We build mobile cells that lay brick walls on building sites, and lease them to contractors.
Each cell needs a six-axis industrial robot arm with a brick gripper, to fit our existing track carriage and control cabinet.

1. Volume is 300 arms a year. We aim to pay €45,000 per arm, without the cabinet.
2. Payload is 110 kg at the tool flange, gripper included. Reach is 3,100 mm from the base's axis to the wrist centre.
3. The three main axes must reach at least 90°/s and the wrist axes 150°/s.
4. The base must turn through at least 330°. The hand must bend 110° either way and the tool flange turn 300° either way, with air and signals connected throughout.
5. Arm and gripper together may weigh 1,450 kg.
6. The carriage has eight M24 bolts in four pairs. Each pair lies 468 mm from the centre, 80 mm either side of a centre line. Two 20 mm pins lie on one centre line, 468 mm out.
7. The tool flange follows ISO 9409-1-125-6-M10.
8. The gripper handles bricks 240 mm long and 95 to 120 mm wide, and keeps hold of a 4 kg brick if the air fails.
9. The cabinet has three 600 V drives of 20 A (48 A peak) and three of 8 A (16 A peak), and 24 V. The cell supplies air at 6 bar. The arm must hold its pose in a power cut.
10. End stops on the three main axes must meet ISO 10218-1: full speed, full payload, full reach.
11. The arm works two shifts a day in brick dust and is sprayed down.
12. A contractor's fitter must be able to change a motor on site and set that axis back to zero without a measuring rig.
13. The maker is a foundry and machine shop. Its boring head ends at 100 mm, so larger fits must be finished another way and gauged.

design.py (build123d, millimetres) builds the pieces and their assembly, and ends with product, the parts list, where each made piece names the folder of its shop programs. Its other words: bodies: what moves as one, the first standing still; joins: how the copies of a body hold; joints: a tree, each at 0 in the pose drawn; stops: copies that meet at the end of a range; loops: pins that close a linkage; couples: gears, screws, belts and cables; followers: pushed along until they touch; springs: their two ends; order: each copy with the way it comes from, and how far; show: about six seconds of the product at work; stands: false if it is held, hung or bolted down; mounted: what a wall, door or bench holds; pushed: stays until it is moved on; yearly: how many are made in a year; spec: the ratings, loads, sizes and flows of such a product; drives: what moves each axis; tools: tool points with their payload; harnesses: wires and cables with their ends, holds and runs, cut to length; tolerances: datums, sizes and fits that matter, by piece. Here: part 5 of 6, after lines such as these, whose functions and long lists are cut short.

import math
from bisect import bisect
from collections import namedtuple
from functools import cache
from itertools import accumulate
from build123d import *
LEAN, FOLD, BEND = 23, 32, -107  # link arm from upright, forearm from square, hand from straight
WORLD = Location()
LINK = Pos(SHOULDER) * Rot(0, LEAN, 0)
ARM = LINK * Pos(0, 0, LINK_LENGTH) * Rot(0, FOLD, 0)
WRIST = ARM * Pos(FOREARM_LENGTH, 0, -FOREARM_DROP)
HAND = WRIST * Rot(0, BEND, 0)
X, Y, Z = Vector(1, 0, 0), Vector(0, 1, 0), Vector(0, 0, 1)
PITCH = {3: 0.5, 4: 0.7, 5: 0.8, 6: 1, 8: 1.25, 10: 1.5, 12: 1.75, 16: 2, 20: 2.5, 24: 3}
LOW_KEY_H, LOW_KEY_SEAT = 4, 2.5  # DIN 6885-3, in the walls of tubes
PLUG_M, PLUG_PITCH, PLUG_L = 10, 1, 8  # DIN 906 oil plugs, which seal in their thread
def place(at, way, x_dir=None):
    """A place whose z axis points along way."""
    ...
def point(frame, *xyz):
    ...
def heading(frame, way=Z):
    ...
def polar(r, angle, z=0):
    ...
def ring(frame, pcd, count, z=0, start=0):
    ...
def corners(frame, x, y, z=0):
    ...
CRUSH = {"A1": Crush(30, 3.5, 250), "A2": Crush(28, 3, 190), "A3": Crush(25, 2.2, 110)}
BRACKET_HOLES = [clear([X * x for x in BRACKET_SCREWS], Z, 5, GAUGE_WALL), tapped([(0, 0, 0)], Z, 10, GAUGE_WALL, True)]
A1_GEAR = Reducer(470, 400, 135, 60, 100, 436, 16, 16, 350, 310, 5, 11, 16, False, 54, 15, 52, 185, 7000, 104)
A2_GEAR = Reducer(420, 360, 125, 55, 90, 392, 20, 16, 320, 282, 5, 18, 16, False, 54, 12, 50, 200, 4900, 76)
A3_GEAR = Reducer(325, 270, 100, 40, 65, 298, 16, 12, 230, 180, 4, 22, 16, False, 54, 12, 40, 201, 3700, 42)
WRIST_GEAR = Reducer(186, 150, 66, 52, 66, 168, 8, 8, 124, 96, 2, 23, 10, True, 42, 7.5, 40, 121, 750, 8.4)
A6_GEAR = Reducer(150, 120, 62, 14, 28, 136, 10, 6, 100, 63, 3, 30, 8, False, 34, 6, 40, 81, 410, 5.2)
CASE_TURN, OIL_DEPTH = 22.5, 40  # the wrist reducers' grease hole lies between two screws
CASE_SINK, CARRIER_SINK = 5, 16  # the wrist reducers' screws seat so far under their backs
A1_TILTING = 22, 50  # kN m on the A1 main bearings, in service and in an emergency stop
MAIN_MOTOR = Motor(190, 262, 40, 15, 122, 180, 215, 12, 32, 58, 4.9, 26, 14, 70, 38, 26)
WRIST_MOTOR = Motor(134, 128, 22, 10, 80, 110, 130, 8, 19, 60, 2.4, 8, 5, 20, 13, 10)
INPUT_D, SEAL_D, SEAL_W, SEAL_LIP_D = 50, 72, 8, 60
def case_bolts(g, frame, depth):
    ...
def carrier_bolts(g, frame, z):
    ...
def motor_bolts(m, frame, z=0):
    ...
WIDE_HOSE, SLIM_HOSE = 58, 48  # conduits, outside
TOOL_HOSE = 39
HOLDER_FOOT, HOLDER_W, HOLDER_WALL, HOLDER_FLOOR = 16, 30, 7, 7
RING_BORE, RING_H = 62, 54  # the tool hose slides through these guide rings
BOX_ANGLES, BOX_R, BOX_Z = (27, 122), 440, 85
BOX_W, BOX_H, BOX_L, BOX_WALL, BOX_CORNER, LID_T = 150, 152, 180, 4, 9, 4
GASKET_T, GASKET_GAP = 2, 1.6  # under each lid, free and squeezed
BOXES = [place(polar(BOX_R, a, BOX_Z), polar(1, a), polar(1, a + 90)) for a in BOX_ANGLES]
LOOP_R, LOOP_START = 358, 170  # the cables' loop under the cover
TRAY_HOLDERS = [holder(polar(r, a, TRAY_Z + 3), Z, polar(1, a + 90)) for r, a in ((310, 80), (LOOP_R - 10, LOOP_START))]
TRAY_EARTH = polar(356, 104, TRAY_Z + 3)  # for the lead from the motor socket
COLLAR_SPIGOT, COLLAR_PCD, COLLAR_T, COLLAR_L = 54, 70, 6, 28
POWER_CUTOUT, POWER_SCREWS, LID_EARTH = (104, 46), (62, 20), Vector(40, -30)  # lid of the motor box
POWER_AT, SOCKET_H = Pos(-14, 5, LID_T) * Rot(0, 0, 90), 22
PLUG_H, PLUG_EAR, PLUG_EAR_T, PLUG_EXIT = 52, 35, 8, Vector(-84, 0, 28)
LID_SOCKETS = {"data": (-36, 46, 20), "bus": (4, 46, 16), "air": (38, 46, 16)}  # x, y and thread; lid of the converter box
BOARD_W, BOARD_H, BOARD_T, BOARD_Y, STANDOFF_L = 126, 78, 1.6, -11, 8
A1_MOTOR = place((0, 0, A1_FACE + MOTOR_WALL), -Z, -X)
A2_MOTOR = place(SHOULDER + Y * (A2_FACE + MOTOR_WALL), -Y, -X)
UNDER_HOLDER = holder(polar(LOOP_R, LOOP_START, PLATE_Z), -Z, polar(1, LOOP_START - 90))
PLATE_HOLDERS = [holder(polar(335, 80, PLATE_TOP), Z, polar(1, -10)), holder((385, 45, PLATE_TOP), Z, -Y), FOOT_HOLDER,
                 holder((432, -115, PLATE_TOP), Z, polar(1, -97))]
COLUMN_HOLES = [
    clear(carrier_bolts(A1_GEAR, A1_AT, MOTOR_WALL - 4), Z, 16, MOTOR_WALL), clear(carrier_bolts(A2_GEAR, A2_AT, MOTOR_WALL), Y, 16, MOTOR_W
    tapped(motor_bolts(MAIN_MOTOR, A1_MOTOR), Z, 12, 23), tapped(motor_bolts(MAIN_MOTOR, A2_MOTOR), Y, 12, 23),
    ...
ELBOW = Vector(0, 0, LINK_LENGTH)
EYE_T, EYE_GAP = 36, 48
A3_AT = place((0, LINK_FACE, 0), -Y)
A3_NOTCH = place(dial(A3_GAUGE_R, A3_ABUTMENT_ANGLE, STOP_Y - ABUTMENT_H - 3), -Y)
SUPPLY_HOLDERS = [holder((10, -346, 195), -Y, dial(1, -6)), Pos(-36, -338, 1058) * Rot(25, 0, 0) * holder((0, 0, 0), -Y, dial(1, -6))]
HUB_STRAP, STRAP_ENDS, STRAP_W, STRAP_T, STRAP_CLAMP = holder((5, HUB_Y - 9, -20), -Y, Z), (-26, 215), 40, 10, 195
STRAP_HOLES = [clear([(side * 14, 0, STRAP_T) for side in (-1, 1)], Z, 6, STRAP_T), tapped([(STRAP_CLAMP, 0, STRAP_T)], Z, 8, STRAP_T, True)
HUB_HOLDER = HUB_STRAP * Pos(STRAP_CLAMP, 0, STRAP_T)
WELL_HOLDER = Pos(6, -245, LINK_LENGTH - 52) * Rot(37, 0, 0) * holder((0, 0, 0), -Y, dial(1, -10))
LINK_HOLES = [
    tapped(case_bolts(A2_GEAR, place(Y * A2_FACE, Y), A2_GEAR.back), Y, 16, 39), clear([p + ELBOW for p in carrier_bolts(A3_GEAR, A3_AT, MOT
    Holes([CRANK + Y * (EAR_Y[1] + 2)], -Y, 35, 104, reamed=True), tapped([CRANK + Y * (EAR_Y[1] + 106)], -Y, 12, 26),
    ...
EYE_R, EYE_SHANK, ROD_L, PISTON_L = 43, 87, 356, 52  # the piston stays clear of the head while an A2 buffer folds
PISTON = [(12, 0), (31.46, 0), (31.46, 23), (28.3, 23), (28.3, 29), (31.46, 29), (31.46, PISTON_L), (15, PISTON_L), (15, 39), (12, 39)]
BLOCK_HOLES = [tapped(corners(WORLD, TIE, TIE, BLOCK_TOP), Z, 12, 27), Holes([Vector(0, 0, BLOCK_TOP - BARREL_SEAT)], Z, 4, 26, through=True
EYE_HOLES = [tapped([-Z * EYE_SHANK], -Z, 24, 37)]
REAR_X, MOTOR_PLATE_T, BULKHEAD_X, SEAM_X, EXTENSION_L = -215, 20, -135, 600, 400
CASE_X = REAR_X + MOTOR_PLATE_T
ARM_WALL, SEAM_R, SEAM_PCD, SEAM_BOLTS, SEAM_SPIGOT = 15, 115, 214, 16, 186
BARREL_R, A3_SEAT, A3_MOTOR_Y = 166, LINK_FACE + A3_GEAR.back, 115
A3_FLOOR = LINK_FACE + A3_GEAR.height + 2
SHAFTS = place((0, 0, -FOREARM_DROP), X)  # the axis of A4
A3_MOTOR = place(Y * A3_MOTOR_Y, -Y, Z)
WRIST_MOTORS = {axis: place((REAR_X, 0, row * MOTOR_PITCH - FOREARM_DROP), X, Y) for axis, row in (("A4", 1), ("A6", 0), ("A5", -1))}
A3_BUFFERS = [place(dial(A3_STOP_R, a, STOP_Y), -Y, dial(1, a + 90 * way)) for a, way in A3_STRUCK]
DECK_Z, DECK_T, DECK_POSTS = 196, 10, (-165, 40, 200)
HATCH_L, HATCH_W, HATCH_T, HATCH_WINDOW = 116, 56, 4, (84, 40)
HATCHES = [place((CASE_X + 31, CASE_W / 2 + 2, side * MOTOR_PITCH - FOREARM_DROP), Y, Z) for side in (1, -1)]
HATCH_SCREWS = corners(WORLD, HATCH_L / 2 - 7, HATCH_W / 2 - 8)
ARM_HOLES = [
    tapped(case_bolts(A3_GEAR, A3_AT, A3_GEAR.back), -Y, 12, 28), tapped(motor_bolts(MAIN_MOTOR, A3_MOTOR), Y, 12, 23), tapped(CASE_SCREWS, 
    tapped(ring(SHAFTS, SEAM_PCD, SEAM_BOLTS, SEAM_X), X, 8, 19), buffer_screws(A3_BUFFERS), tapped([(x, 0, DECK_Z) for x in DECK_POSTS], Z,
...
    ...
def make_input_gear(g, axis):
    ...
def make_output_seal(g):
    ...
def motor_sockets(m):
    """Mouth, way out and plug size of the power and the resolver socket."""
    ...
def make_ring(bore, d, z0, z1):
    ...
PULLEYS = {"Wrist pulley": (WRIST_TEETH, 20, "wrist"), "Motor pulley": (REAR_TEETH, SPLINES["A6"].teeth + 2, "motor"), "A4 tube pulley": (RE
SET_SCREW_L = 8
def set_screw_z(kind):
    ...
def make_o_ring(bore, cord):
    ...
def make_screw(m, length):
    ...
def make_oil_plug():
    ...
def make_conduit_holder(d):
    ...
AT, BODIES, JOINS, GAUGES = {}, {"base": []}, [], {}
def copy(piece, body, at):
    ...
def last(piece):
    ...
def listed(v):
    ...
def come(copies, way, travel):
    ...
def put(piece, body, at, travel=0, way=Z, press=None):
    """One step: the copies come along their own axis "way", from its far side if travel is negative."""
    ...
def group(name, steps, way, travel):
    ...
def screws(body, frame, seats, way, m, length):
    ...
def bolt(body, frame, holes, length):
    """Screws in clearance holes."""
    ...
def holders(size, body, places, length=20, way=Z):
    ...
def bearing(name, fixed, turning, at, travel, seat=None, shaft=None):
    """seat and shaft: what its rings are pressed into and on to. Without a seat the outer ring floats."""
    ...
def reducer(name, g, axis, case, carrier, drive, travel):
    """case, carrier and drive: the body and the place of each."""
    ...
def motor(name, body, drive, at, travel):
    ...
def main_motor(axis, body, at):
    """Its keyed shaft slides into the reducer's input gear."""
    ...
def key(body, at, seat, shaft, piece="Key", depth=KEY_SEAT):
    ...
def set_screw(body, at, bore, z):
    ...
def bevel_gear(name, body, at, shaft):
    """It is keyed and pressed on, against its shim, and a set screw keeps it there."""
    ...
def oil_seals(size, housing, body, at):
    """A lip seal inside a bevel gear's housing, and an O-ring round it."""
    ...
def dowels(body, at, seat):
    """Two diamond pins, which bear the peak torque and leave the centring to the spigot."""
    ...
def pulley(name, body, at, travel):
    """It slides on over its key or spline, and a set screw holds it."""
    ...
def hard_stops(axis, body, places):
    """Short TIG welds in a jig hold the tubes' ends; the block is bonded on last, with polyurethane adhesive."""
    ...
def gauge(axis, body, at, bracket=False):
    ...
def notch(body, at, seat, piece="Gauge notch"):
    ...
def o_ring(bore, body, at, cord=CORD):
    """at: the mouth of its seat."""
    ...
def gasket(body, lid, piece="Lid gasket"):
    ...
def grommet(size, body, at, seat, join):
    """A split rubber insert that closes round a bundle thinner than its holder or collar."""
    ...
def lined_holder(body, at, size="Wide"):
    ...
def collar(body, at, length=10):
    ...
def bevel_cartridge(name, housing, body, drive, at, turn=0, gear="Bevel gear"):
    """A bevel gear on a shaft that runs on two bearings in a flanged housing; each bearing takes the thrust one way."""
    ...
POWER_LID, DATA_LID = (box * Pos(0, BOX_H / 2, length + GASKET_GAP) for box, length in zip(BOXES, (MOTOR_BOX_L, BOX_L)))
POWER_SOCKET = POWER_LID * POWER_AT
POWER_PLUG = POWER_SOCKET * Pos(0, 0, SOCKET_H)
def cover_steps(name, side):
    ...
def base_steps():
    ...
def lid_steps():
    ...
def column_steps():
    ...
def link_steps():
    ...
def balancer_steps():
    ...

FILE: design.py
def forearm_steps():
    shafts = ARM * SHAFTS
    along = lambda x, way=Y: ARM * place(point(SHAFTS, 0, 0, x), X, way)
    belt = lambda axis, way: {"put": [copy("Motor belt", "forearm", along(PULLEY_X[axis] + PULLEY_W / 2, way))], "in_place": "wound"}
    carrier = LINK * Pos(ELBOW) * A3_AT
    bench = [put("Forearm housing", "forearm", ARM), put("Input seal", "forearm", ARM * place(Y * (A3_FLOOR + SEAL_W), -Y), 60, press="Forearm housing"),
             *hard_stops("A3", "forearm", [ARM * b for b in A3_BUFFERS]), notch("forearm", ARM * A3_NOTCH, "Forearm housing"),
             o_ring(A3_GEAR.d, "forearm", ARM * place(Y * A3_SEAT, -Y)), reducer("A3", A3_GEAR, "A3", ("forearm", ARM * A3_AT), ("link", carrier), ("A3 rotor", ARM * place(A3_AT.position, -Y, Z)), 220),
             screws("forearm", ARM * A3_AT, case_bolts(A3_GEAR, WORLD, A3_GEAR.front), Z, 12, 50)]
    steps = [*group("forearm", bench, Y, 100), put("Washer", "link", [LINK * place(p, -Y) for p in LINK_HOLES[1].at], 10), bolt("link", LINK * Pos(0, -3, 0), LINK_HOLES[1], 70),
             *main_motor("A3", "forearm", ARM * A3_MOTOR),
             *holders("Wide", "link", [LINK * h for h in SUPPLY_HOLDERS]), *holders("Slim", "link", [LINK * WELL_HOLDER]),
             *group("clamp strap", [put("Clamp strap", "link", LINK * HUB_STRAP), *holders("Slim", "link", [LINK * HUB_HOLDER], 16)], heading(LINK), -220), bolt("link", LINK * HUB_STRAP, STRAP_HOLES[0], 20)]
    for axis, name, x, travel, holder_body, way in (("A4", "61911", BULKHEAD_X, -60, "forearm", Z), ("A5", "61807", TUBE_SHOULDERS["A5"][1], 320, "A4 tube", -Z)):
        tube, body = f"{axis} drive tube", f"{axis} tube"
        bench = [put(tube, body, along(0)), bearing(name, holder_body, body, along(x), travel, "Forearm housing" * (axis == "A4"), tube),
                 key(body, along(0), tube_key(axis), tube, "Low key", LOW_KEY_SEAT), *pulley(f"{axis} tube pulley", body, along(PULLEY_X[axis]), -50)]
        steps += [*group(f"{axis} drive", bench, heading(shafts), -1260), belt(axis, way)]
        if axis == "A4":  # its front bearing is pressed on while the tube's rear end can still be backed up
            steps.append(bearing(name, "forearm", body, along(TUBE_SHOULDERS[axis][1]), 500, shaft=tube))
    plate = [put("Motor plate", "forearm", ARM), bearing("61907", "forearm", "A5 tube", along(CASE_X - 10), 20, "Motor plate", "A5 drive tube"),
             put("Motor slide", "forearm", [ARM * m * Pos(0, 0, MOTOR_SLIDE_Z) for m in BELT_MOTORS], 20), *[bolt("forearm", ARM, h, 45) for h in MOTOR_PLATE_HOLES[2:]]]
    steps += [*group("motor plate", plate, heading(shafts), -40), bolt("forearm", ARM, MOTOR_PLATE_HOLES[0], 35)]
    (rear, front), (_, _, start, end) = TUBE_SHOULDERS["A6"], TUBES["A6"]
    inner = [put("A6 drive tube", "A6 tube", along(0))]
    for x, travel in ((rear - 5, -500), (front, 80)):  # the steadies slide along the ground bar, and retaining compound fixes them
        inner.append(bearing("61803", "A5 tube", "A6 tube", along(x), travel))
        JOINS.append([last("Bearing 61803 inner"), "A6 drive tube-1", "glue"])
    for x, travel in ((start + COUPLING_GRIP - COUPLING_L, -30), (end - COUPLING_GRIP, 30)):  # the teeth carry the torque, and retaining compound keeps the sleeve on
        inner.append(put("Spline coupling", "A6 tube", along(x), travel))
        JOINS.append([last("Spline coupling"), "A6 drive tube-1", "glue"])
    steps += group("A6 drive", inner, heading(shafts), -1200)
    for axis, drive, at in (("A4", "A4 rotor", place(Z * (PULLEY_X["A4"] + PULLEY_W - REAR_X), -Z)), ("A5", "A5 rotor", Pos(0, 0, PULLEY_X["A5"] - REAR_X)), ("A6", "A6 tube", None)):
        seat = ARM * WRIST_MOTORS[axis]
        if at is None:
            steps.append(motor("Wrist", "forearm", drive, seat, -100))
        else:
            steps += group(f"{axis} motor", [motor("Wrist", "forearm", drive, seat, 0), *pulley("Motor pulley", drive, seat * at, 70 * heading(at).Z)], heading(seat), -100)
        steps.append(screws("forearm", seat, motor_bolts(WRIST_MOTOR, WORLD, -WRIST_MOTOR.flange), -Z, 8, 25 if at is None else 30))
    for hatch in (ARM * h * Pos(0, 0, GASKET_GAP) for h in HATCHES):
        steps += [gasket("forearm", hatch, "Hatch gasket"), put("Belt hatch", "forearm", hatch, 20), screws("forearm", hatch, [p + Z * HATCH_T for p in HATCH_SCREWS], Z, 5, 16)]
    extension = shafts * Pos(0, 0, SEAM_X)
    steps.append(put("Forearm extension", "forearm", extension, 460))
    seats = ring(WORLD, SEAM_PCD, SEAM_BOLTS, SEAM_T)
    for k in range(4):  # these screws are set into the neck from the side
        quarter = screws("forearm", extension, seats[4 * k:4 * k + 4], Z, 8, 30)["put"]
        steps.append({"put": quarter, "path": [listed(heading(extension) * 32), listed(heading(extension, polar(200, 90 * k + 34)))]})
    return steps


def wrist_steps():
    a5, a6, root = WRIST * PINION["A5"], WRIST * PINION["A6"], WRIST * place(X * ROOT_X, X)
    a5_case, a5_input = WRIST * A5_AT * Rot(0, 0, CASE_TURN), WRIST * A5_AT * Rot(0, 0, 7.5)
    bench = [put("Wrist fork", "fork", WRIST), *[put("A5 stop buffer", "fork", WRIST * b, 25) for b in A5_BUFFERS], *[put("Oil plug", "fork", WRIST * p, 20) for p in FORK_PLUGS],
             notch("fork", WRIST * A4_NOTCH, "Wrist fork"), *dowels("fork", WRIST * A4_AT, "Wrist fork"),
             *group("A6 pinion", [put("A6 pinion shaft", "A6 tube", a6), key("A6 tube", a6, A6_PINION_KEYS[0], "A6 pinion shaft"), put("Left bevel gear", "A6 tube", a6, 50, press="A6 pinion shaft"), set_screw("A6 tube", a6, 20, GEAR_SCREW_Z),
                                  put("Shim", "A6 tube", a6 * Pos(0, 0, MITRE_BACK - SHIM_T), 20), bearing("6004", "fork", "A6 tube", a6 * Pos(0, 0, MITRE_BACK), 20, "Wrist fork", "A6 pinion shaft")], heading(a6), -230),
             *group("A5 pinion", [put("Pinion sleeve", "fork", a5), *oil_seals("Pinion", "Pinion sleeve", "fork", a5), bearing("6006", "fork", "A5 tube", a5 * Pos(0, 0, MITRE_BACK), -20, "Pinion sleeve"),
                                  put("A5 pinion shaft", "A5 tube", a5, 130, press="Bearing 6006 inner"), bearing("6006", "fork", "A5 tube", a5 * Pos(0, 0, PINION_REAR_Z), 200, "Pinion sleeve", "A5 pinion shaft"),
                                  put("Needle seal", "A5 tube", a5 * place(Z * A5_PINION_SHAFT[-1][1], -Z), 25, press="A5 pinion shaft"), put("Needle bearing", "A5 tube", a5 * Pos(0, 0, PINION_NOSE_Z), -20, press="A5 pinion shaft"),
                                  *bevel_gear("Hollow bevel gear", "A5 tube", a5, "A5 pinion shaft")], heading(a5), 350), bolt("fork", a5, SLEEVE_HOLES[0], 16)]
    for axis, at in CROSS.items():
        bench += bevel_cartridge(f"{axis} cross shaft", "Bearing cartridge", "fork", f"{axis} cross shaft", WRIST * at)
    swing = [put("Swing housing", "swing", HAND), notch("swing", HAND * A5_NOTCH, "Swing housing"), *dowels("swing", HAND * A5_AT, "Swing housing"),
             *[put("Oil plug", "swing", HAND * p, 20) for p in (SWING_PLUG, *BEVEL_PLUGS)],
             *bevel_cartridge("nose shaft", "Bearing cartridge", "swing", "A6 nose shaft", HAND * NOSE_SHAFT, -BEND, "Left bevel gear"), o_ring(A6_GEAR.d, "swing", HAND * place(X * NOSE_X, X), 2),
             reducer("A6", A6_GEAR, "A6", ("swing", HAND * A6_AT), ("flange", HAND * A6_AT), ("A6 nose shaft", HAND * Pos(A6_AT.position) * NOSE_SHAFT * Rot(0, 0, -BEND)), 80),
             screws("swing", HAND * A6_AT, case_bolts(A6_GEAR, WORLD, A6_GEAR.front), Z, 6, 25), put("Tool flange", "flange", TOOL, 20), bolt("flange", TOOL, FLANGE_HOLES[0], 20),
             put("Flange cap", "flange", TOOL * Pos(0, 0, -FLANGE_RECESS - 1 - FLANGE_CAP_H), 25, press="Tool flange")]
    bench += [*group("swing housing", swing, heading(HAND, X), 220),
              reducer("Wrist", WRIST_GEAR, "A5", ("fork", a5_case), ("swing", HAND * A5_AT), ("A5 input", a5_input), -90),
              screws("fork", a5_case, case_bolts(WRIST_GEAR, WORLD, WRIST_GEAR.back - CASE_SINK), -Z, 8, 25), screws("swing", HAND * A5_AT, carrier_bolts(WRIST_GEAR, WORLD, CARRIER_SINK - WRIST_GEAR.height), -Z, 10, 70),
              *bevel_cartridge("swing shaft", "Swing journal", "swing", "A6 swing shaft", WRIST * SWING_SHAFT)]
    for body, at in (("A5 cross shaft", CROSS["A5"]), ("A5 input", place((0, 0, 0), Y, -X) * Rot(0, 0, -7.5)), ("A6 cross shaft", CROSS["A6"]), ("A6 swing shaft", SWING_SHAFT)):
        bench += pulley("Wrist pulley", body, WRIST * at * Pos(0, 0, CARTRIDGE_END), 35)
    for axis, way in (("A5", Y), ("A6", -Y)):
        cover, roller = WRIST * place(way * FORK_HALF, way), WRIST * ROLLERS[axis]
        bench += [{"put": [copy(f"{axis} wrist belt", "fork", WRIST * place(X * CROSS_X[axis] + way * (CARTRIDGE_END + PULLEY_W / 2), way))], "in_place": "wound"},
                  come([copy("Tensioner hub", "fork", roller), copy("Tensioner roller", f"{axis} roller", roller)], heading(roller), 40), screws("fork", roller, [(ROLLER_THROW, 0, ROLLER_H - 8)], Z, 8, 40),
                  put("Belt cover", "fork", cover, 50), bolt("fork", cover, BELT_COVER_HOLES[0], 25)]
    a4 = WRIST * A4_AT
    bench += [*group("wrist root", [put("Wrist root", "forearm", root), put("Oil plug", "forearm", root * ROOT_PLUG, 20),
                                    reducer("Wrist", WRIST_GEAR, "A4", ("forearm", a4 * Rot(0, 0, CASE_TURN)), ("fork", a4), ("A4 tube", WRIST * place(A4_AT.position, X, Y)), -140),
                                    screws("forearm", a4 * Rot(0, 0, CASE_TURN), case_bolts(WRIST_GEAR, WORLD, WRIST_GEAR.back - CASE_SINK), -Z, 8, 25),
                                    bolt("forearm", root, ROOT_HOLES[0], 140)], heading(a4), -240),
              screws("fork", a4, carrier_bolts(WRIST_GEAR, WORLD, CARRIER_SINK - WRIST_GEAR.height), -Z, 10, 70)]
    # The fork keeps the root's long screws captive. A straight driver passes over its two narrow sides: A4 is turned on by 45 degrees for each four.
    return [*group("wrist", bench, heading(a4), 230), *gauge("A4", "forearm", root * A4_GAUGE, True), *gauge("A5", "fork", WRIST * A5_GAUGE), *gauge("A6", "swing", HAND * A6_GAUGE, True)]


def gripper_steps():
    spacer, plate, top = TOOL * Pos(0, 0, SPACER_Z), TOOL * Pos(0, 0, GRIPPER_Z - GRIPPER_PLATE_T), GRIPPER_Z + GRIPPER_H
    jaws = {"near jaw": TOOL, "far jaw": TOOL * Rot(0, 0, 180)}
    steps = [put("Dowel", "flange", TOOL * Pos(FLANGE_PCD / 2, 0, -10), 25, press="Tool flange"), put("Gripper adapter", "flange", TOOL, 25), bolt("flange", TOOL, ADAPTER_HOLES[0], 35),
             put("Seat disc", "flange", TOOL * Pos(0, 0, ADAPTER_T), 20),
             *group("spacer", [put("Gripper spacer", "flange", spacer), put("Sensor box", "flange", TOOL * Pos(SENSOR_BOX_AT), 20, X),
                               screws("flange", spacer, [p + X * 4 for p in SPACER_HOLES[0].at], X, 5, 12)], heading(TOOL), 20),
             put("Gripper plate", "flange", plate, 20), bolt("flange", plate, GRIPPER_PLATE_HOLES[0], 150), *holders("Tool", "flange", [TOOL * TOOL_HOLDER]),
             come([copy("Gripper body", "flange", TOOL), *[copy("Gripper slide", body, at) for body, at in jaws.items()]], heading(TOOL), 20),
             screws("flange", TOOL, corners(WORLD, *GRIPPER_SCREWS, top - 10), Z, 8, 110), put("Brick sensor", "flange", TOOL * Pos(BRICK_SENSOR_AT), 20)]
    for body, at in jaws.items():
        steps += [put("Finger", body, at, 20), bolt(body, at, FINGER_HOLES[0], 30), put("Jaw", body, at, 30), bolt(body, at, JAW_HOLES[0], 40), put("Jaw pad", body, at * place((0, JAW_Y, JAW_Z + JAW_H / 2), -Y), 20)]
        JOINS.append([last("Jaw pad"), last("Jaw"), "glue"])
    return steps


def guide_ring(at, length):
    return [put("Guide ring", "forearm", at, 40), screws("forearm", at, [Z * HOLDER_FLOOR], Z, 8, length)]


def spring_post(body, at, seat):
    """A screw that stands out of its hole, locked by a nut."""
    return [put("Post nut", body, ARM * place((at.X, seat, at.Z), Y), 10), screws(body, ARM, [at + Y * 6], Y, 6, 40)]


def deck_steps():
    inlet = ARM * FRONT_WALL * STORE_INLET
    angle = [put("Clamp angle", "forearm", ARM * ANGLE_AT), *holders("Wide", "forearm", [ARM * DECK_HOLDERS[0]], 16)]
    bench = [put("Valve deck", "forearm", ARM), *group("clamp angle", angle, heading(ARM), -30), bolt("forearm", ARM, DECK_HOLES[4], 20),
             *holders("Slim", "forearm", [ARM * h for h in DECK_HOLDERS[1:]], 16), *holders("Tool", "forearm", [ARM * STORE_HOLDER], 16),
             *guide_ring(ARM * STORE_RING, 16), put("Store rear wall", "forearm", ARM * REAR_WALL, 20, Y), put("Store front wall", "forearm", ARM * FRONT_WALL, 100, Y), bolt("forearm", ARM, DECK_HOLES[3], 20),
             *collar("forearm", inlet, 16), grommet("Inlet", "forearm", inlet, "Hose collar", "press")]
    guide = [put("Hose guide", "forearm", ARM), screws("forearm", ARM, [CARRIAGE_STOP], heading(GUIDE), 8, 16), *spring_post("forearm", SPRING_POSTS[0], GUIDE_W / 2),
             put("Hose carriage", "carriage", ARM * CARRIAGE, GUIDE_L - CARRIAGE_X + CARRIAGE_L, X), *lined_holder("carriage", ARM * CARRIAGE_HOLDER, "Carriage"),
             *spring_post("carriage", SPRING_POSTS[1], CARRIAGE_SIDE / 2), *guide_ring(ARM * TIP_RING, 20),
             put("Return spring", "forearm", ARM * place(SPRING_ENDS[0], SPRING_WAY, Y.cross(SPRING_WAY)), 30, Y)]
    return [*group("valve deck", bench, heading(ARM), 120), put("Deck screw", "forearm", [ARM * Pos(x, 0, DECK_TOP) for x in DECK_POSTS], 35),
            put("Valve terminal", "forearm", ARM * Pos(VALVES_AT), 20), screws("forearm", ARM, [p + Z * 8 for p in VALVE_SCREWS], Z, 6, 16),
            *group("hose guide", guide, Y, 120), bolt("forearm", ARM, DECK_HOLES[2], 25)]


def hood_steps():
    return [put("Store hood", "forearm", ARM, STORE_H + 20), bolt("forearm", ARM, HOOD_HOLES[0], 12)]


# "wound": an endless belt is slipped over its pulleys while slack; "opened": a ring is stretched or sprung into its groove
ORDER = [*base_steps(), *column_steps(), *link_steps(), *balancer_steps(), *forearm_steps(), *wrist_steps(), *gripper_steps(), *deck_steps(), *lid_steps(), *hood_steps(), *cover_steps("Near", -1)]


# ================================================================ wiring
# The controller stands in a cabinet of its own, with the six servo drivers, the brake outputs and the stop circuit that cuts them.
# Rail         source                     carries                                   by
# 600 V A1-A3  drivers 20 A, 48 A peak    14 A at stall, 35 A at the axis's peak    Power socket's 40 A contacts, 4 mm2 cores, M40 plugs
# 600 V A4-A6  drivers 8 A, 16 A peak     5 A at stall, 11 A at the axis's peak     Power socket's 16 A contacts, 1.5 mm2 cores, M23 plugs
# earth        the cabinet's earth bar    each motor's housing                      a core of each motor's cable
#                                         Power socket's shell, its lid, the base   the socket's earth frame, two 6 mm2 leads, the base's earth screw
#                                         both boxes                                serrated washers under their foot screws
# 24 V brakes  brake outputs, 6 x 2 A     A1-A3 brakes 1.5 A, A4-A6 brakes 0.7 A    two cores of each motor's cable
# 24 V data    controller, fused 0.5 A    converter board (5 V, 3.3 V), 0.15 A      Data socket, lead to J7
# excitation   converter board, 5 V rms   six resolvers and temperature sensors     J1-J6, twisted pairs with the screen on pin 9, M17 plugs
# 24 V bus     controller, 2 A            valve terminal 0.5 A, sensor box 0.2 A    Bus socket, supply conduit, tool hose
# 6 bar air    the cell's service unit    valve terminal, gripper                   Air socket, supply conduit, tool hose
DATA_NETS = ("+24V", "GND", "TX_P", "TX_N", "RX_P", "RX_N")
PAIR_COLOURS = ("white", "brown", "green", "yellow", "grey", "pink", "blue", "red", "black")
MOTORS = [(MAIN_MOTOR, A1_MOTOR), (MAIN_MOTOR, A2_MOTOR), (MAIN_MOTOR, ARM * A3_MOTOR), *[(WRIST_MOTOR, ARM * WRIST_MOTORS[axis]) for axis in ("A4", "A5", "A6")]]
TOOL_HOSE_L, SHOULDER_L, INNER_L, OUTER_L = 3370, 675, 930, 1160  # free lengths of the loops at the wrist, the shoulder and the elbow
WIDE, SLIM, SUPPLE, SLEEVE = "conduit 44", "conduit 36", "conduit 29", "sleeve"


def resolver_nets(axis):
    return "EXC", "GND", f"SIN{axis}_P", f"SIN{axis}_N", f"COS{axis}_P", f"COS{axis}_N", f"TEMP{axis}", "GND", "SCREEN"


def plug(on, by, frame, at, out, **more):
    return {"on": on, "by": by, "at": listed(point(frame, at)), "out": listed(heading(frame, out)), **more}


def named(piece, at):
    return f"{piece}-{1 + min(range(len(AT[piece])), key=lambda k: (AT[piece][k].position - at.position).length)}"


def clamp(at, size="Wide"):
    d = {"Wide": WIDE_HOSE, "Slim": SLIM_HOSE, "Tool": TOOL_HOSE}[size]
    return {"by": named(f"{size} conduit holder", at), "at": listed(point(at, 0, 0, HOLDER_FOOT + d / 2)), "along": listed(heading(at, X))}


def lined(size, at):
    name = named(f"{size} grommet", at)
    seat = AT[f"{size} grommet"][int(name.split("-")[1]) - 1]
    return {"by": name, "at": listed(point(seat, 0, 0, COLLAR_L / 2)), "along": listed(heading(seat))}


def breakout(frame, at, along):
    return {"at": listed(point(frame, at)), "along": listed(heading(frame, Vector(along).normalized()))}


def taped(on, at, along):
    """A lead stuck down on the gripper."""
    return {"by": "tape", "on": on, **breakout(TOOL, at, along)}


def via(frame, *spots):
    return [listed(point(frame, p)) for p in spots]


def run(cover, *way):
    return {"via": list(way), "cover": cover}


def air_hose(start, end):
    return {"kind": "PU hose", "d": 8, "from": start, "to": end}

def robot_cables():
    ends = {"X30": plug("Power socket-1", "heavy-duty 40", POWER_SOCKET, -Z * SOCKET_H, -Z, row=listed(heading(POWER_SOCKET, X)), amps=40),
            "lid earth": plug("Power lid-1", "ring M6", POWER_LID, LID_EARTH, Y, row=listed(heading(POWER_LID, -Z))), "base earth": plug("Base frame-1", "ring M6", WORLD, TRAY_EARTH, X, row=listed(Z))}
    cables = []
    for axis, (m, at) in enumerate(MOTORS, 1):
        main = m is MAIN_MOTOR
        housing, (power, resolver) = f"{'Main' if main else 'Wrist'} motor housing-{(axis - 1) % 3 + 1}", motor_sockets(m)
        ends |= {f"XM{axis}": plug(housing, "M40 6" if main else "M23 6", at, *power[:2], keyed="coding ring"), f"XP{axis}": plug(housing, "M17 9", at, *resolver[:2], keyed="coding ring"),
                 f"X{axis}": {"board": "Converter board-1", "ref": f"J{axis}", "keyed": "numbered sleeve"}}
        phase, brake = m.amps, 1.5 if main else 0.7
        cores = [("U", "black", phase), ("V", "brown", phase), ("PE", "green-yellow", 0), ("BRAKE_P", "red", brake), ("BRAKE_N", "blue", brake), ("W", "grey", phase)]
        cables += [{"kind": f"6x{4 if main else 1.5} screened robot cable 600 V", "from": "X30", "to": f"XM{axis}",
                    "cores": [[f"{net}{axis}", str(6 * axis - 6 + pin), str(pin), colour, amps] for pin, (net, colour, amps) in enumerate(cores, 1)]},
                   {"kind": "8x0.25 screened robot cable, twisted pairs", "from": f"X{axis}", "to": f"XP{axis}",
                    "cores": [[net, str(pin), str(pin), colour, 0.03] for pin, (net, colour) in enumerate(zip(resolver_nets(axis), PAIR_COLOURS), 1)]}]
    valves, inside = ARM * Pos(VALVES_AT), {name: (x, y, LID_T - 10) for name, (x, y, _) in LID_SOCKETS.items()}
    ends |= {"bus in": plug("Bus socket-1", "lead", DATA_LID, inside["bus"], -Z), "air in": plug("Air socket-1", "fitting", DATA_LID, inside["air"], -Z),
             "bus": plug("Valve terminal-1", "M12 5", valves, *VALVE_PORTS["bus"][:2]), "air": plug("Valve terminal-1", "fitting", valves, *VALVE_PORTS["air"][:2])}
    cables += [{"kind": "5x0.5 screened robot cable", "from": "bus in", "to": "bus", "amps": 0.7}, air_hose("air in", "air")]
    slim = {"tray": TRAY_HOLDERS[1], "under": UNDER_HOLDER, "column": PLATE_HOLDERS[0], "foot": PLATE_HOLDERS[2],
            "shoulder": LINK * HUB_HOLDER, "elbow": LINK * WELL_HOLDER, "deck": ARM * DECK_HOLDERS[1], "far side": ARM * DECK_HOLDERS[2], "fan": ARM * DECK_HOLDERS[3]}
    wide = {"outer foot": PLATE_HOLDERS[3], "outer shoulder": LINK * SUPPLY_HOLDERS[0], "outer elbow": LINK * SUPPLY_HOLDERS[1], "outer deck": ARM * DECK_HOLDERS[0]}
    holds = {"box": lined("Slim", BOXES[1]), "feed": lined("Wide", TRAY_HOLDERS[0]), "front": lined("Wide", PLATE_HOLDERS[1]),
             **{name: clamp(at, "Slim") for name, at in slim.items()}, **{name: clamp(at) for name, at in wide.items()}}
    low, high = holds["tray"]["at"][2], holds["under"]["at"][2]
    rolling = [polar(LOOP_R, LOOP_START + a, z) for a, z in ((34, low), (68, low), (102, low), (120, (low + high) / 2), (102, high), (68, high), (34, high))]
    runs = [
        # base: both boxes feed one sleeve, whose U rolls round the pedestal as A1 turns
        run(SLEEVE, "X30", 474, lined("Wide", BOXES[0])["at"], *via(WORLD, polar(305, 35, 140), polar(285, 58, 85)), "feed", 525, *via(WORLD, polar(305, 110, 60), polar(325, 142, 60)), "tray"),
        ["X30", 145, "lid earth"], ["feed", 150, "base earth"],
        *[[end, 231, "box"] for end in ("X1", "X2", "X3", "X4", "X5", "X6")], ["bus in", 246, "box"], ["air in", 249, "box"],
        run(SLEEVE, "box", 374, *via(WORLD, polar(345, 130, 145), polar(340, 150, 85)), "tray", 1540, *via(WORLD, *rolling), "under",
            565, *via(WORLD, polar(342, 148, 284), polar(338, 126, 328), polar(335, 102, 370)), "column"),
        # column
        ["column", 690, *via(WORLD, (150, 335, 450), (60, 345, 570), (-90, 290, 630), (-113, 190, 628)), "XM1"], ["column", 715, *via(WORLD, (160, 320, 460), (80, 325, 600), (-60, 285, 668), (-79, 190, 672)), "XP1"],
        ["column", 415, *via(WORLD, (185, 300, 440), (232, 240, 560)), "XM2"], ["column", 440, *via(WORLD, (205, 310, 440), (265, 262, 570)), "XP2"],
        run(SLEEVE, "column", 490, *via(WORLD, (215, 280, 378), (345, 175, 378)), "front", 264, *via(WORLD, (362, -80, 378)), "foot"),
        # the motors' cables go up inside the link arm
        run(SLIM, "foot", SHOULDER_L, *via(WORLD, (228, -255, 420), (225, -275, 510), (262, -277, 595)), "shoulder", 1012, *via(LINK, (5, -272, 350), (5, -250, 700), (22, -240, 1070)), "elbow",
            INNER_L, *via(LINK, (15, -370, 1245), (80, -465, 1285), (195, -515, 1285), (310, -485, 1260), (380, -390, 1220), (395, -265, 1200)), "deck", 286, "far side", 266, "fan"),
        ["fan", 540, *via(ARM, (-190, 205, 155), (-280, 282, 135), (-195, 360, 110)), "XM3"], ["fan", 390, *via(ARM, (-170, 230, 140), (-205, 310, 110), (-150, 382, 82)), "XP3"],
        ["fan", 320, *via(ARM, (-200, 235, 145), (-295, 215, 122)), "XM4"], ["fan", 350, *via(ARM, (-210, 215, 140), (-300, 205, 90)), "XP4"],
        ["fan", 575, *via(ARM, (-210, 235, 110), (-290, 265, -30), (-313, 225, -165)), "XM5"], ["fan", 605, *via(ARM, (-200, 235, 100), (-275, 270, -50), (-310, 215, -205)), "XP5"],
        ["fan", 450, *via(ARM, (-220, 240, 125), (-300, 260, 40), (-313, 205, -28)), "XM6"], ["fan", 455, *via(ARM, (-205, 220, 110), (-285, 235, 10), (-311, 185, -66)), "XP6"],
        # air and bus go up its outside
        run(SLEEVE, "front", 175, "outer foot"),
        run(WIDE, "outer foot", 815, *via(WORLD, (395, -290, 395), (330, -385, 490)), *via(LINK, (42, -395, -38)), "outer shoulder", 854, "outer elbow",
            OUTER_L, *via(LINK, (-15, -470, 1160), (85, -575, 1210), (230, -620, 1200), (365, -570, 1150), (445, -440, 1105), (455, -285, 1095)), "outer deck"),
        run(SLEEVE, "outer deck", 430, *via(ARM, (375, -40, 140), (365, 40, 140), (380, 105, 190), (370, 130, 275)), "inlet"),
        ["inlet", 335, *via(ARM, (120, 125, 305), (25, 85, 306)), "bus"], ["inlet", 405, *via(ARM, (100, 135, 305), (-10, 80, 306)), "air"]]
    holds["inlet"] = lined("Inlet", ARM * FRONT_WALL)
    return {"name": "Robot cable set", "after": "@hose guide", "ends": ends, "holds": holds, "runs": runs, "cables": cables,
            "wires": [["PE", f"X30.{pin}", f"{end}.1", "6 mm2 green-yellow"] for pin, end in ((39, "lid earth"), (40, "base earth"))]}


def data_lead():
    x, y, _ = LID_SOCKETS["data"]
    return {"name": "Data lead", "after": "Converter board-1",
            "ends": {"X31": plug("Data socket-1", "solder", DATA_LID, (x, y, LID_T - 10), -Z, row=listed(heading(DATA_LID, X)), pitch=2.5), "X7": {"board": "Converter board-1", "ref": "J7"}},
            "runs": [run("twisted", "X31", 110, *via(DATA_LID, (x, y, -45), (x - 4, y - 14, -62), (x - 8, y - 29, -45)), "X7")],
            "wires": [[net, f"X31.{pin}", f"X7.{pin}", f"AWG24 {colour}", 0.15] for pin, (net, colour) in enumerate(zip(DATA_NETS, PAIR_COLOURS), 1)]}


def stored_hose():
    r, level = STORE_U / 2, DECK_TOP + RING_H
    bend = [Vector(STORE_X[0] + STORE_END_T + TOOL_HOSE / 2 + 4 + r, r, level - 8) + polar(r, a) for a in range(90, 271, 30)]
    return via(ARM, *bend, *[point(at, x, 0, h) for at, h in ((STORE_RING, RING_H), (CARRIAGE_HOLDER, HOLDER_FOOT + SLIM_HOSE / 2), (TIP_RING, RING_H)) for x in (-25, 25)])


def tool_hose():
    """One length of conduit from the store's clamp to the gripper. It slides through both guide rings, and takes the carriage along."""
    valves, box = ARM * Pos(VALVES_AT), TOOL * Pos(SENSOR_BOX_AT)
    return {"name": "Tool hose", "after": "@data lid",
            "ends": {"signals": plug("Valve terminal-1", "lead", valves, *VALVE_PORTS["signals"][:2]), "sensors": plug("Sensor box-1", "M12 5", box, *SENSOR_PORTS["signals"][:2], exit=listed(heading(TOOL, -Z))),
                     **{f"valve {way}": plug("Valve terminal-1", "fitting", valves, *VALVE_PORTS[way][:2]) for way in ("open", "shut")},
                     **{way: plug("Gripper body-1", "fitting", TOOL, *GRIPPER_PORTS[way][:2], exit=listed(heading(TOOL, -Y))) for way in ("open", "shut")}},
            "holds": {"store": clamp(ARM * STORE_HOLDER, "Tool"), "tool": clamp(TOOL * TOOL_HOLDER, "Tool"), "box": taped("Sensor box-1", SENSOR_BOX_AT + (22, -SENSOR_BOX[1] / 2 - 3, 55), X)},
            "runs": [*[[end, length, *via(ARM, (x + 15, 100, 312), (x + 120, 215, 320), (185, 250, 322), (235, 262, 285)), "store"] for end, x, length in (("signals", -105, 670), ("valve shut", -80, 648), ("valve open", -60, 630))],
                     run(SUPPLE, "store", TOOL_HOSE_L, *stored_hose(), *via(WRIST, (-340, -85, 80), (-310, -195, -55), (-270, -330, -175), (-150, -450, -220), (0, -480, -145), (50, -375, -10), (-10, -235, 80), (-110, -85, 125), (-170, 60, 200)), "tool"),
                     ["tool", 295, *via(TOOL, (40, -128, 225), (5, -125, 225), (0, -110, 170), (45, -78, 135)), "box", 305, *via(TOOL, (160, -40, 105), (200, -20, 60), (190, 0, 20), (158, 10, 30)), "sensors"],
                     ["tool", 305, *via(TOOL, (40, -130, 240), (65, -120, 275), (108, -90, 268), (122, -45, 235)), "open"], ["tool", 280, *via(TOOL, (40, -135, 235), (70, -150, 258), (108, -130, 235), (118, -85, 213)), "shut"]],
            "cables": [{"kind": "5x0.25 robot cable", "from": "signals", "to": "sensors", "amps": 0.2}, air_hose("valve open", "open"), air_hose("valve shut", "shut")]}


def sensor_lead(name, on, at, out, *way, **holds):
    """out: where the lead leaves its angled plug."""
    box = plug("Sensor box-1", "M8 4", TOOL * Pos(SENSOR_BOX_AT), *SENSOR_PORTS[name][:2], keyed="marked sleeve", exit=listed(heading(TOOL, out)))
    return {"name": f"{name.capitalize()} lead", "ends": {"sensor": plug(on, "lead", TOOL, at, X), "box": box},
            "holds": holds, "runs": [["sensor", *way, "box"]], "cables": [{"kind": "4x0.25 sensor cable", "from": "sensor", "to": "box", "amps": 0.05}]}


def cabinet_leads():
    """The motor cable and the bonding lead drop to the floor, and go on to the cabinet."""
    onward = lambda *at: {"by": "open", "at": listed(point(BOXES[0], *at)), "out": listed(heading(BOXES[0], -X))}
    return [{"name": "Motor cable", "ends": {"X30": plug("Power socket-1", "heavy-duty 40", POWER_PLUG, PLUG_EXIT, -X, drawn="Power plug-1", amps=40), "cabinet": onward(230, 12 - BOX_Z, 170)},
             "runs": [["X30", 300, "cabinet"]], "cables": [{"kind": "motor cable 600 V", "d": 22, "from": "X30", "to": "cabinet", "amps": MAIN_MOTOR.amps}]},
            {"name": "Bonding lead", "after": "Power socket-1", "ends": {"lid": plug("Power lid-1", "ring M6", POWER_LID, LID_EARTH + Z * LID_T, -Y, row=listed(heading(POWER_LID))), "cabinet": onward(230, 5 - BOX_Z, 140)},
             "runs": [["lid", 275, "cabinet"]], "wires": [["PE", "lid.1", "cabinet.1", "10 mm2 green-yellow"]]}]


HARNESSES = [robot_cables(), data_lead(), tool_hose(),
             sensor_lead("jaw switch", "Gripper body-1", (GRIPPER_L / 2, -62, GRIPPER_Z + 22), Z, 105, *via(TOOL, (130, -52, 200))),
             sensor_lead("brick sensor", "Brick sensor-1", BRICK_SENSOR_AT + (16, -8, 16), -Z, 125, *via(TOOL, (112, 15, 285)), "body", 310, *via(TOOL, (135, 50, 170), (185, 20, 125), (190, -20, 60), (158, -26, 42)),
                         body=taped("Gripper body-1", (GRIPPER_L / 2 + 3, 55, GRIPPER_Z + 45), Z)), *cabinet_leads()]


# ================================================================ pieces
ORANGE, BLACK, GREY = "#e2601a paint", "#1e1e20 paint", "#b9b3a4 paint"
IRON, CAST_ALLOY, ALLOY, HARD_ALLOY, SHEET_ALLOY, PROFILE = "ductile iron", "aluminium A356", "aluminium 6061-T6", "aluminium 7075-T6", "aluminium 5052-H32", "aluminium 6063-T6"
TEMPERED, C45 = "alloy steel 42CrMo4", "steel C45"
MADE = {
    "Base frame": (IRON, ORANGE), "Far base cover": ("mild steel S235", BLACK), "Near base cover": ("mild steel S235", BLACK), "Connector box": (PROFILE, BLACK, "box"),
    "Hose lid": (SHEET_ALLOY, BLACK), "Power lid": (SHEET_ALLOY, BLACK), "Data lid": (SHEET_ALLOY, BLACK),
    "Hose collar": ("acetal (POM)", "black plastic"), "Lid gasket": ("rubber NBR", "black rubber"), "Converter board": ("FR4", "green plastic"),
    "Column": (IRON, ORANGE), "Slot cover": ("mild steel S235", ORANGE), "Link arm": (CAST_ALLOY, ORANGE),
    **{f"Gauge {part}": ("free-cutting steel 11SMnPb30", "zinc steel") for part in ("cartridge", "bracket")},
    **{f"Gauge {part}": ("stainless steel 303", "stainless steel") for part in ("pin", "notch", "post")}, "Gauge spring": ("spring steel", "steel"),
    "Stop lever": (TEMPERED, "blackened steel"), "Buffer foot": ("mild steel S235", "blackened steel"), "Buffer block": ("TPU", "black rubber"),
    "Balancer drum": (PROFILE, BLACK), "Front cap": (CAST_ALLOY, BLACK), "Rear cap": (CAST_ALLOY, BLACK), "Trunnion block": (HARD_ALLOY, "aluminium"), "Cylinder head": (HARD_ALLOY, "aluminium"),
    "Cylinder barrel": ("structural steel S355", "blackened steel"), "Piston": (IRON, "steel"), "Piston rod": (TEMPERED, "chrome"), "Rod eye": (C45, "blackened steel"),
    "Trunnion pin": (TEMPERED, "blackened steel"), "Trunnion sleeve": ("acetal (POM)", "black plastic"), "Crank pin": (TEMPERED, "blackened steel"),
    "Forearm housing": (CAST_ALLOY, ORANGE), "Motor plate": (ALLOY, ORANGE), "Forearm extension": (CAST_ALLOY, ORANGE),
    "Motor slide": ("mild steel S235", "blackened steel"), "Belt hatch": (SHEET_ALLOY, ORANGE), "Hatch gasket": ("rubber NBR", "black rubber"),
    **{f"{axis} drive tube": (C45, "steel", f"{axis.lower()}_tube") for axis in TUBES}, "Spline coupling": (TEMPERED, "steel"),
    "Wrist root": (CAST_ALLOY, ORANGE), "Wrist fork": (CAST_ALLOY, ORANGE), "Belt cover": (CAST_ALLOY, ORANGE), "Swing housing": (CAST_ALLOY, ORANGE),
    "Bearing cartridge": (C45, "blackened steel"), "Swing journal": (C45, "blackened steel"), "Pinion sleeve": (C45, "blackened steel"),
    "Bevel shaft": (TEMPERED, "steel"), "A5 pinion shaft": (TEMPERED, "steel"), "A6 pinion shaft": ("case-hardening steel 16MnCr5", "steel"), "Tool flange": (TEMPERED, "blackened steel"),
    "Gripper adapter": (ALLOY, "#3a3734 paint"), "Seat disc": (ALLOY, "#3a3734 paint"), "Gripper spacer": (PROFILE, "#8b8672 paint"), "Gripper plate": (ALLOY, "aluminium"),
    "Finger": (ALLOY, "#56524c paint"), "Jaw": (C45, "blackened steel"), "Jaw pad": ("rubber NR", "black rubber"), "Valve deck": (ALLOY, "aluminium"), "Hose guide": ("structural steel S355", "zinc steel"),
    "Store rear wall": (ALLOY, GREY), "Store front wall": (ALLOY, GREY), "Store hood": (SHEET_ALLOY, GREY), "Hose carriage": ("acetal (POM)", "black plastic"), "Return spring": ("spring steel", "steel"),
    "Motor box": (CAST_ALLOY, BLACK), "Clamp strap": ("mild steel S235", ORANGE), "Clamp angle": ("mild steel S235", "zinc steel"),
    **{piece: ("mild steel S235", "blackened steel") for piece in ("Buffer plate", *[f"{axis} crush tube" for axis in CRUSH])},
}


def thread(d, start, end, male=False, pitch=None):
    return {"male": male, "d": d, "pitch": pitch or PITCH[d], "from": listed(start), "to": listed(end)}


def stud(d, length, pitch=None):
    return [thread(d, Z * 0, -Z * length, True, pitch)]


def hub_thread(bore, z):
    return [thread(6, (0, bore / 2 + SET_SCREW_L + 0.5, z), (0, bore / 2, z))]


def unit(name, material, finish, grams, **more):
    return {"bought": name, "material": material, "finish": finish, "grams": round(grams, 1), **more}


def reducer_pieces(name, g, axes):
    sold, grams = f"cycloidal reducer {g.flange_d} mm, {g.ratio} to 1, {g.rated} N m, with main bearings{', greased and sealed at both ends' * g.through}", 1000 * g.kg
    if g is A1_GEAR:
        sold += " for a tilting moment of {} kN m, {} kN m momentary".format(*A1_TILTING)
    threads = [] if g.through else [thread(g.carrier_m, p, p - Z * carrier_thread(g)) for p in carrier_bolts(g, WORLD, 0)]
    return {f"{name} reducer case": unit(sold, "steel", "blackened steel", 0.27 * grams), f"{name} reducer carrier": unit(sold, "steel", "steel", 0.48 * grams, threads=threads),
            f"{name} main bearing": unit(sold, "bearing steel", "chrome", 0.025 * grams), f"{name} output seal": unit(sold, "rubber FKM", "black rubber", 0.002 * grams),
            f"{name} cycloid disc": unit(sold, "bearing steel", "steel", 0.07 * grams), f"{name} crankshaft": unit(sold, "hardened steel", "blackened steel", 0.0025 * g.height * (spur_r(g) ** 2 + (g.carrier_d / 8) ** 2)),
            **{f"{axis} input gear": unit(sold, "hardened steel", "steel", 0.02 * grams + 300) for axis in axes}}


def motor_pieces(name, m):
    sold, grams = f"AC servomotor 600 V {m.kw} kW, {m.torque} N m and {m.amps} A at stall, {m.peak} N m and {m.peak_amps} A peak, up to 4000 rpm, with 24 V brake{' that holds 50 N m' * (m is MAIN_MOTOR)}, resolver and temperature sensor", 1000 * m.kg
    return {f"{name} motor housing": unit(sold, "aluminium", "#232326 paint", 0.62 * grams), f"{name} motor rotor": unit(sold, "steel", "steel", 0.27 * grams),
            f"{name} motor brake": unit(sold, "steel", "zinc steel", 0.1 * grams), f"{name} motor resolver": unit(sold, "steel", "copper", 0.01 * grams)}


BEARINGS = {"6004": (20, 42, 12, 69), "6006": (30, 55, 13, 116), "61803": (17, 26, 5, 8), "61807": (35, 47, 7, 30), "61820": (100, 125, 13, 310),
            "61907": (35, 55, 10, 80), "61911": (55, 80, 13, 190)}  # bore, outside, width, grams
EYE_BEARING = 35, 62, EYE_T
OIL_SEALS = {"Cartridge seal": (25, 35, 7), "Pinion seal": (35, 47, 7), "Needle seal": (17, 23, 3)}
GRIPPER = "pneumatic parallel gripper with two air cylinders, 25 mm a jaw, 900 N at 6 bar, with closing springs that keep 300 N without air, and jaw switches"
PIECES = {
    **{name: {"folder": more[0] if more else name.lower().replace(" ", "_"), "material": material, "finish": finish} for name, (material, finish, *more) in MADE.items()},
    **reducer_pieces("A1", A1_GEAR, ["A1"]), **reducer_pieces("A2", A2_GEAR, ["A2"]), **reducer_pieces("A3", A3_GEAR, ["A3"]),
    **reducer_pieces("Wrist", WRIST_GEAR, ["A4", "A5"]), **reducer_pieces("A6", A6_GEAR, ["A6"]), **motor_pieces("Main", MAIN_MOTOR), **motor_pieces("Wrist", WRIST_MOTOR),
    **{f"Bearing {name} {part}": unit(f"sealed ball bearing {name}-2RZ C3, {d} x {outside} x {w}", "bearing steel", "steel", share * grams)
       for name, (d, outside, w, grams) in BEARINGS.items() for part, share in (("inner", 0.3), ("outer", 0.7))},
    **{f"Bearing NNF5007 {part}": unit("sealed double-row cylindrical roller bearing NNF5007, 35 x 62 x 36", "bearing steel", "steel", grams) for part, grams in (("inner", 140), ("outer", 340))},
    "Needle bearing": unit("drawn cup needle roller bearing HK1712, 17 x 23 x 12", "bearing steel", "steel", 12),
    **{name: unit("rotary shaft seal {} x {} x {}, FKM".format(*size), "rubber FKM", "black rubber", size[1] * size[2] / 30) for name, size in OIL_SEALS.items()},
    **{name: unit(f"shim ring {size} x {SHIM_T}, picked in steps of 0.05", "steel", "steel", 1) for name, size in (("Shim", "20 x 26"), ("Wide shim", "30 x 37"))},
    # Screws are class 12.9 at the reducers and 10.9 elsewhere, tie rods 8.8. Screws, set screws, nuts, piston, rod eye and gauges are fitted with threadlocker.
    **{name: {"bought": "ISO4762 " + name.split()[1], "finish": "blackened steel"} for name in AT if name.startswith("Screw")},
    **{name: unit(f"spiral mitre gear module 2.5, 24 teeth, {hand} hand, hardened and ground, bore {bore} H6, keyway, tapped M6 for a set screw", "hardened steel", "steel", grams, threads=hub_thread(bore, GEAR_SCREW_Z))
       for name, hand, bore, grams in (("Bevel gear", "right", 20, 330), ("Left bevel gear", "left", 20, 330), ("Hollow bevel gear", "left", 30, 255))},
    "Wrist pulley": unit("timing pulley HTD 8M, 24 teeth, 20 mm belt, bore 20, keyway, tapped M6 for a set screw", "steel", "blackened steel", 480),
    "Motor pulley": unit("timing pulley HTD 8M, 32 teeth, 20 mm belt, no flanges, bore splined to order, module 1, 15 teeth, tapped M6 for a set screw", "steel", "blackened steel", 960),
    "A4 tube pulley": unit("timing pulley HTD 8M, 32 teeth, 20 mm belt, bore 55, keyway, tapped M6 for a set screw", "steel", "blackened steel", 500),
    "A5 tube pulley": unit("timing pulley HTD 8M, 32 teeth, 20 mm belt, bore 35, keyway, tapped M6 for a set screw", "steel", "blackened steel", 780),
    **{name: unit(f"timing belt HTD 8M, 20 wide, endless, {length} long", "rubber", "black rubber", 0.115 * length, flexible=True) for name, length in (("Motor belt", 560), ("A5 wrist belt", 696), ("A6 wrist belt", 656))},
    "Key": unit("parallel key DIN6885 A 6 x 6 x 20, steel C45", C45, "steel", 5.3), "Low key": unit("parallel key DIN6885-3 A 6 x 4 x 20, steel C45", C45, "steel", 3.5),
    "Input seal": unit("rotary shaft seal 50 x 72 x 8, type A, FKM", "rubber FKM", "black rubber", 38),
    "Rod seal": unit("hydraulic rod seal 40 x 50 x 7, polyurethane u-cup, 400 bar", "TPU", "blue", 4.75),
    "Rod wiper": unit("rod wiper 40 x 50 x 7/10, polyurethane in a steel case", "TPU", "blue", 14),
    "Flange cap": unit("end cap seal 32 x 7, NBR on a steel case", "rubber NBR", "black rubber", 9), "Gauge cap": unit("protective cap for 16 mm, soft PVC", "rubber", "black plastic", 1),
    "Piston seal": unit("hydraulic piston seal 63 x 56.6 x 6, NBR and PTFE, 400 bar", "rubber NBR", "black rubber", 6),
    **{name: {"bought": "ORING " + name.split()[1]} for name in AT if name.startswith("O-ring")},
    "Bonded seal M10": unit("bonded seal M10, 10.7 x 16 x 1.5, nitrile, 400 bar", "steel", "zinc steel", 1.1), "Bonded seal M18": unit("bonded seal M18, 18.7 x 26 x 1.5, nitrile, 400 bar", "steel", "zinc steel", 2.6),
    "Washer": {"bought": "ISO7089 M16"}, "Earth washer": {"bought": "ISO7089 M8"}, "Set screw": {"bought": "ISO4026 M6x8"},
    **{f"Tensioner {part}": unit("eccentric belt tensioning roller 75 x 22, on sealed ball bearings", "steel", "steel", grams) for part, grams in (("hub", 100), ("roller", 340))},
    **{f"{size} grommet": unit(f"split cable grommet 48 x {bore} x 28", "rubber NBR", "black rubber", grams) for size, bore, grams in (("Wide", 36, 28), ("Slim", 24, 45), ("Inlet", 15, 56), ("Carriage", TOOL_HOSE - 1, 25))},
    **{name: unit(f"wrapped composite bush {size}", "mild steel strip with sintered bronze and PTFE lining", "tin-plated steel", grams) for name, size, grams in (("Trunnion bush", "50 x 55 x 40", 125), ("Rod bush", "40 x 44 x 20", 40))},
    "Accumulator": unit("hydraulic piston accumulator 1 l, bore 75, 350 bar, nitrogen at 100 bar, M18x1.5", "steel", BLACK, 6300, threads=stud(18, 12, 1.5)),
    "Pressure gauge": unit("pressure gauge 40 mm, 0 to 400 bar, back entry M10x1", "stainless steel", "stainless steel", 90, threads=stud(PLUG_M, PLUG_L, PLUG_PITCH)),
    "Fill valve": unit("hydraulic test coupling with cap, 400 bar, M10x1", "steel", "zinc steel", 65, threads=stud(PLUG_M, PLUG_L, PLUG_PITCH)),
    "Bursting plug": unit("bursting disc plug, 250 bar, M10x1", "stainless steel", "stainless steel", 25, threads=stud(PLUG_M, PLUG_L, PLUG_PITCH)),
    "Oil plug": unit("taper screw plug DIN906 M10x1, steel, hexagon socket 5, coated with sealant", "steel", "zinc steel", 4, threads=stud(PLUG_M, PLUG_L, PLUG_PITCH)),
    "Tie rod": {"bought": "ROD M12x440"}, "Tie rod nut": {"bought": "ISO4032 M12"}, "Circlip": unit("shaft circlip DIN 471 50 x 2, groove 47 x 2.15", "spring steel", "blackened steel", 11, flexible=True),
    "Pocket screw": {"bought": "ISO4762 M16x30", "finish": "zinc steel"}, "Crank screw": {"bought": "ISO4762 M12x130", "finish": "zinc steel"},
    "Deck screw": {"bought": "ISO10642 M10x25"}, "Bracket screw": {"bought": "ISO10642 M5x25"}, "Dowel": {"bought": "ISO2338 10x20"}, "Gauge clip": {"bought": "DIN6799 3.2"},
    "Lever pin": unit("hardened dowel pin ISO 8734 25 m6 x 80", "hardened steel", "steel", 305),
    "Lever washer": unit("shim ring DIN 988 26 x 37 x 1.5", "steel", "steel", 6), "Serrated washer": unit("serrated lock washer DIN 6798 A 6.4", "spring steel", "zinc steel", 0.4), "Earth nut": {"bought": "ISO4032 M6"},
    "A5 stop buffer": unit("rubber stop buffer 20 x 15, stud M6 x 18", "rubber", "black rubber", 14, threads=stud(6, 18)),
    **{f"{size} conduit holder": unit(f"conduit clamp with hinged lid, for {d} mm conduit", "PA6", "black plastic", grams) for size, d, grams in (("Wide", WIDE_HOSE, 75), ("Slim", SLIM_HOSE, 55), ("Tool", TOOL_HOSE, 45))},
    "Guide ring": unit(f"conduit guide with hinged lid and smooth flared bore {RING_BORE}, for {TOOL_HOSE} mm conduit to slide in", "PA6", "black plastic", 62), "Post nut": {"bought": "ISO4032 M6"},
    "Standoff": unit("hexagon standoff M3 x 8, male and female", "brass", "brass", 1.6, threads=[*stud(3, LID_T), thread(3, Z * STANDOFF_L, Z * 2)]),
    "Power socket": unit("heavy-duty modular bulkhead connector, size 24, 690 V, 9 contacts 40 A and 29 of 16 A, earth frame with two terminals", "aluminium", "#4a4a48 paint", 420,
                         threads=[thread(6, (0, side * PLUG_EAR, SOCKET_H), (0, side * PLUG_EAR, SOCKET_H - PLUG_EAR_T)) for side in (-1, 1)]),
    "Power plug": unit("heavy-duty hood, size 24, screw locking, side entry M32 with gland, modular insert", "aluminium", "#4a4a48 paint", 640),
    "Box vent": unit("pressure-equalising vent plug M16 x 1.5, IP67", "PA6", "black plastic", 14, threads=stud(16, 10, 1.5)),
    "Diamond pin": unit("hardened diamond locating pin 12 x 30, shank m6, head g6", "hardened steel", "steel", 23),
    "Data socket": unit("M23 panel socket, 6 pins, 160 V 7 A, thread M20x1", "brass", "nickel", 45, threads=stud(20, 10, 1)),
    "Bus socket": unit("M12 panel socket, 5 pins, 60 V 4 A, thread M16x1", "brass", "nickel", 28, threads=stud(16, 10, 1)),
    "Air socket": unit("bulkhead push-in fitting for 8 mm hose, thread M16x1", "brass", "nickel", 30, threads=stud(16, 10, 1)),
    "Valve terminal": unit("valve terminal 24 V 12 W, four bistable 5/2 valves, non-return valve in the supply, pressure switch and fieldbus node", "aluminium", "#bfbcb2 plastic", 1900),
    "Sensor box": unit("sensor junction box 24 V, IP65, four inputs", "ABS", "#cfcdc2 plastic", 380),
    "Brick sensor": unit("optical distance sensor 24 V 1 W, stud M12", "ABS", "#a9a694 plastic", 90, threads=stud(12, 10)),
    "Gripper body": unit(GRIPPER, "aluminium", "#6b655c paint", 7200, threads=[thread(12, BRICK_SENSOR_AT, BRICK_SENSOR_AT - Z * 12)]),
    "Gripper slide": unit(GRIPPER, "hardened steel", "steel", 900, threads=[thread(8, p, p - Z * 16) for p in FINGER_SCREWS]),
}
# threads by which made pieces screw into each other
for piece, planned in {
    "Gauge cartridge": [thread(10, -Z * 3, -Z * 10, True)], "Piston": [thread(24, Z * 0, Z * PISTON[-1][1])],
    "Piston rod": [thread(24, -Z * 18, -Z * 48, True), thread(24, Z * (ROD_L + 6), Z * (ROD_L + 32), True)],
    **{name: [thread(h.d, p, p - h.way * h.depth, pitch=h.pitch) for h in holes if h.pitch for p in h.at] for name, holes in
       {"Rod eye": EYE_HOLES, "Trunnion block": BLOCK_HOLES, "Column": COLUMN_HOLES, "Link arm": LINK_HOLES, "Forearm housing": ARM_HOLES, "Gauge bracket": BRACKET_HOLES, "Wrist root": ROOT_HOLES, "Wrist fork": FORK_HOLES, "Swing housing": SWING_HOLES}.items()},
}.items():
    PIECES[piece]["threads"] = planned
for piece, (_, bore, kind) in PULLEYS.items():
    PIECES[piece]["threads"] = hub_thread(bore, set_screw_z(kind))


if __name__ == "__main__":
    assembly = Compound(children=[
        AT["Base frame"][0] * make_base_frame(),  # Base frame-1
        *[at * make_oil_plug() for at in AT["Oil plug"]],  # Oil plug
        *[at * make_ring(26, 37, 0, 1.5) for at in AT["Lever washer"]],  # Lever washer
        AT["Earth washer"][0] * make_ring(8.4, 16, 0, 1.6),  # Earth washer-1
        *[at * make_screw(8, 16) for at in AT["Screw M8x16"]],  # Screw M8x16
        *[at * make_conduit_holder(SLIM_HOSE) for at in AT["Slim conduit holder"]],  # Slim conduit holder
        *[at * make_screw(8, 20) for at in AT["Screw M8x20"]],  # Screw M8x20
        *[at * make_ring(36, SLIM_HOSE + 1, 0, COLLAR_L) for at in AT["Wide grommet"]],  # Wide grommet
        AT["O-ring 400x3"][0] * make_o_ring(400, 3),  # O-ring 400x3-1
        AT["A1 reducer case"][0] * make_reducer_case(A1_GEAR),  # A1 reducer case-1
        AT["A1 reducer carrier"][0] * make_reducer_carrier(A1_GEAR),  # A1 reducer carrier-1
        AT["A1 input gear"][0] * make_input_gear(A1_GEAR, "A1"),  # A1 input gear-1
        *[at * make_main_bearing(A1_GEAR) for at in AT["A1 main bearing"]],  # A1 main bearing
        AT["A1 output seal"][0] * make_output_seal(A1_GEAR),  # A1 output seal-1
        *[at * make_cycloid_disc(A1_GEAR) for at in AT["A1 cycloid disc"]],  # A1 cycloid disc
        *[at * make_crankshaft(A1_GEAR) for at in AT["A1 crankshaft"]],  # A1 crankshaft
        *[at * make_screw(16, 70) for at in AT["Screw M16x70"]],  # Screw M16x70
        AT["Far base cover"][0] * make_far_base_cover(),  # Far base cover-1
        *[at * make_screw(5, 12) for at in AT["Screw M5x12"]],  # Screw M5x12
